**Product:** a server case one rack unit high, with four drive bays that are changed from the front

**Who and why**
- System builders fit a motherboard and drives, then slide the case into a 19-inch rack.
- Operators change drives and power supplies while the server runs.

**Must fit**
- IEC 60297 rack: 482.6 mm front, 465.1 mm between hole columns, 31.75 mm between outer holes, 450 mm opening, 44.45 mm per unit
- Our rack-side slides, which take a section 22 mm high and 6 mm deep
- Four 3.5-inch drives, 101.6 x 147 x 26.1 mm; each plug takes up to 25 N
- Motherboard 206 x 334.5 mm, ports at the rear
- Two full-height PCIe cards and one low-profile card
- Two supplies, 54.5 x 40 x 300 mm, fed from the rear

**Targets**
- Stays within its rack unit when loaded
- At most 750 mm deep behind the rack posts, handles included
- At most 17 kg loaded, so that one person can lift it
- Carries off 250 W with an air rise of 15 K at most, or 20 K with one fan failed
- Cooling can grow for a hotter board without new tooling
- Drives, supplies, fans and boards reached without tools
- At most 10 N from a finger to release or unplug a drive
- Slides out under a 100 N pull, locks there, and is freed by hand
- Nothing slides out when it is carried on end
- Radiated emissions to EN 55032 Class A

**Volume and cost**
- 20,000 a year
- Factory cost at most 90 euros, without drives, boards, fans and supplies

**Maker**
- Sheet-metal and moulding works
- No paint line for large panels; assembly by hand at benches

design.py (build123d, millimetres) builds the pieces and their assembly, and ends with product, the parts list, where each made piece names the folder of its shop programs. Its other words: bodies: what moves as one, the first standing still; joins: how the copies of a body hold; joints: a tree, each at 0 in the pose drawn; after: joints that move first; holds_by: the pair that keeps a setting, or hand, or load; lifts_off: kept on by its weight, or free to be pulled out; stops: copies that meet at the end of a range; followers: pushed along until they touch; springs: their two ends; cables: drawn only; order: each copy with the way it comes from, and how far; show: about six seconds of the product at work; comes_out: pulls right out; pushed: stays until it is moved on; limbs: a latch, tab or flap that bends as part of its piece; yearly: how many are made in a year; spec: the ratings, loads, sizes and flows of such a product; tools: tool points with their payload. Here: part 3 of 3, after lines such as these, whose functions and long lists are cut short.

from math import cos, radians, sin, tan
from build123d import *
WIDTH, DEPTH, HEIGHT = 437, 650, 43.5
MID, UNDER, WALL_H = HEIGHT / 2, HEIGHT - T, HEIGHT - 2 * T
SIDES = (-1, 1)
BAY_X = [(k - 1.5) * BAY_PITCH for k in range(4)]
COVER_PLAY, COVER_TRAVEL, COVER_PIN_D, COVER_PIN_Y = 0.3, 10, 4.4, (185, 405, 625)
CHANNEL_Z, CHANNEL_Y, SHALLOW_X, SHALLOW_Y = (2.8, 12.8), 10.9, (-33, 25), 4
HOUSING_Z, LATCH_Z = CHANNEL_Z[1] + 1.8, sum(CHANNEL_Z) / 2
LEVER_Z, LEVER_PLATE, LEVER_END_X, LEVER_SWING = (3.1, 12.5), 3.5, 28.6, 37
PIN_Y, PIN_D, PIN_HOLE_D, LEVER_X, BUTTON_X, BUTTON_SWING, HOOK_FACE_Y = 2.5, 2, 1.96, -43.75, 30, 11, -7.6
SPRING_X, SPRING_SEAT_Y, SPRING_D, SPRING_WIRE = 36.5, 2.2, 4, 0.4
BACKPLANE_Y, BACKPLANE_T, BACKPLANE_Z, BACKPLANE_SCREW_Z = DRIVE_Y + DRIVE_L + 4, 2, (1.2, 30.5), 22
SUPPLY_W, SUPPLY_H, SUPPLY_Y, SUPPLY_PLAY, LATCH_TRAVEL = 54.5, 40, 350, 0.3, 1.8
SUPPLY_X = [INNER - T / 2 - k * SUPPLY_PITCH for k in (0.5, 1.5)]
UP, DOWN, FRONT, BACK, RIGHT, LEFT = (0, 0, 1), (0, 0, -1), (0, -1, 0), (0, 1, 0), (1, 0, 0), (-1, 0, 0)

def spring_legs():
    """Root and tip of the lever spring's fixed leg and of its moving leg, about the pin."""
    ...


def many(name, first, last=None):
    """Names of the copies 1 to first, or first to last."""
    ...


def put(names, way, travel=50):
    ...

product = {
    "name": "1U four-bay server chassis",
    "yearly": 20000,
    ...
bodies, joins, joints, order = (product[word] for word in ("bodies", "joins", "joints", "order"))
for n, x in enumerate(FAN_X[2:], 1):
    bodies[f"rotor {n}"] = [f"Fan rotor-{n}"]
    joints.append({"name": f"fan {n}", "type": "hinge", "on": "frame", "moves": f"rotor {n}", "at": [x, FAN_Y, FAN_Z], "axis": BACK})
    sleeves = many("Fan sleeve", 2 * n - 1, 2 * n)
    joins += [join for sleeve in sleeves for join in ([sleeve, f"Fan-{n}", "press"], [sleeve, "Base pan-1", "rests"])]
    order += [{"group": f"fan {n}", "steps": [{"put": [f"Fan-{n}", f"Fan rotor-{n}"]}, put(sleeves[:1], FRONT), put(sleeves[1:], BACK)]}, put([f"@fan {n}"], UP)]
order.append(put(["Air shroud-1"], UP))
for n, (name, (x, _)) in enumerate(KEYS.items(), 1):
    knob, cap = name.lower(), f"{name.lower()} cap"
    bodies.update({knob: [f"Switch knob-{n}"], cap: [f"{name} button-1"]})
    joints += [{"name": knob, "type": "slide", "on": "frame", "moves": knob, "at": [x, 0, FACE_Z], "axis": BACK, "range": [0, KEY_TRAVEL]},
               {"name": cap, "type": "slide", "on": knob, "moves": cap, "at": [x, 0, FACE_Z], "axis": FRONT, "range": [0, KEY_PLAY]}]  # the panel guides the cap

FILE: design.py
for n, s in enumerate(SIDES, 1):
    order += [{"group": f"ear {n}", "steps": [{"put": [f"Rack ear-{n}"]}, put([f"Handle-{n}"], FRONT), put(many("Handle screw", 2 * n - 1, 2 * n), BACK)]},
              put([f"@ear {n}"], (s, 0, 0)), put(many("Nut", 4 * n + 2, 4 * n + 5), (s, 0, 0)),
              {"group": f"rail {n}", "steps": [{"put": [f"Inner rail-{n}"]}, put([f"Rail catch-{n}"], (s, 0, 0)), put(many("Rail rivet", 2 * n - 1, 2 * n), (-s, 0, 0), 10)]},
              {"put": [f"@rail {n}"], "path": [[0, 5.5, 0], [20 * s, 0, 0]]}, put([f"Rail screw-{n}"], (s, 0, 0))]

for n, (x, wall) in enumerate(zip(SUPPLY_X, ("Supply divider-1", "Supply cage-1")), 1):
    supply, latch = f"supply {n}", f"latch {n}"
    bodies.update({supply: [f"Supply-{n}", f"Supply inlet-{n}"], latch: [f"Supply latch-{n}"]})
    joints += [{"name": supply, "type": "slide", "on": "frame", "moves": supply, "at": [x, DEPTH, MID], "axis": BACK, "range": [0, DEPTH - SUPPLY_Y + 10],
                "comes_out": True, "after": {latch: LATCH_TRAVEL}, "holds_by": [f"Supply latch-{n}", wall]},
               {"name": latch, "type": "slide", "on": supply, "moves": latch, "at": [x - SUPPLY_W / 2, DEPTH, 8], "axis": RIGHT, "range": [0, LATCH_TRAVEL]}]  # the arm bends
    order.append(put(bodies[supply] + bodies[latch], BACK, 320))

for n, (x, wall) in enumerate(zip(BAY_X, ["Base pan-1"] + many("Bay divider", 3)), 1):
    tray, lever, button = f"tray {n}", f"lever {n}", f"button {n}"
    pan, shield, pipe, bezel, arm, hook, torsion, coil, drive = (f"{name}-{n}" for name in (
        "Tray pan", "Tray shield", "Light pipe", "Tray bezel", "Tray lever", "Tray button", "Lever spring", "Button spring", "Drive"))
    pins, screws, drive_screws = many("Tray pin", 2 * n - 1, 2 * n), many("Tray screw", 2 * n - 1, 2 * n), many("Drive screw", 4 * n - 3, 4 * n)
    bodies.update({tray: [pan, shield, pipe, bezel, torsion, coil, drive, *pins, *screws, *drive_screws], lever: [arm], button: [hook]})
    joins += [[pipe, pan, "stake"], *[[pin, bezel, "press"] for pin in pins]]
    joints += [{"name": tray, "type": "slide", "on": "frame", "moves": tray, "at": [x, 0, LATCH_Z], "axis": FRONT, "range": [0, BACKPLANE_Y],
                "comes_out": True, "after": {button: BUTTON_SWING, lever: LEVER_SWING}, "holds_by": [arm, wall]},
               {"name": lever, "type": "hinge", "on": tray, "moves": lever, "at": [x + LEVER_X, PIN_Y, LATCH_Z], "axis": DOWN, "range": [0, LEVER_SWING],
                "after": {button: BUTTON_SWING}, "holds_by": [hook, arm]},
               {"name": button, "type": "hinge", "on": tray, "moves": button, "at": [x + BUTTON_X, PIN_Y, LATCH_Z], "axis": UP, "range": [0, BUTTON_SWING]}]
    product["followers"].append({"joint": tray, "between": [arm, wall], "pushed": True})
    product["stops"] += [{"joint": lever, "at": LEVER_SWING, "between": [arm, bezel]}, {"joint": tray, "at": 0, "between": [bezel, "Shelf-1"]},
                         *[{"joint": button, "at": end, "between": [hook, bezel]} for end in (0, BUTTON_SWING)]]
    fixed, moving = (list(tip + Vector(x, 0)) for _, tip in spring_legs())
    product["springs"] += [{"copy": torsion, "from": [tray, fixed], "to": [lever, moving]},
                           {"copy": coil, "from": [tray, [x + SPRING_X, CHANNEL_Y, LATCH_Z]], "to": [button, [x + SPRING_X, SPRING_SEAT_Y, LATCH_Z]]}]
    order += [{"group": f"arm {n}", "steps": [{"put": [arm]}, put([torsion], DOWN)]},
              {"group": f"front {n}", "steps": [{"put": [bezel]}, put([coil], FRONT), put([hook], FRONT), {"put": [f"@arm {n}"], "path": [[-1.6, 0, 0], [0, -40, 0]]}, put(pins, DOWN)]},
              {"group": tray, "steps": [{"put": [pan]}, put([pipe], LEFT, 10), put([shield], FRONT), put([f"@front {n}"], FRONT), put(screws, BACK, 12),
                                        put([drive], UP), put(drive_screws[:2], LEFT), put(drive_screws[2:], RIGHT)]}]

order += [put([f"@tray {n}" for n in range(1, 5)], FRONT, 180),  # each lever stands open as its tray goes in, and is shut last
          {"group": "cover", "steps": [{"put": ["Cover-1"]}, put(many("Cover pin", 3), RIGHT), put(many("Cover pin", 4, 6), LEFT),
                                       put(many("Cover catch", 2), DOWN), put(many("Catch rivet", 4), DOWN)]},
          {"put": ["@cover"], "path": [[0, COVER_TRAVEL, 0], [0, 0, 30]]}]
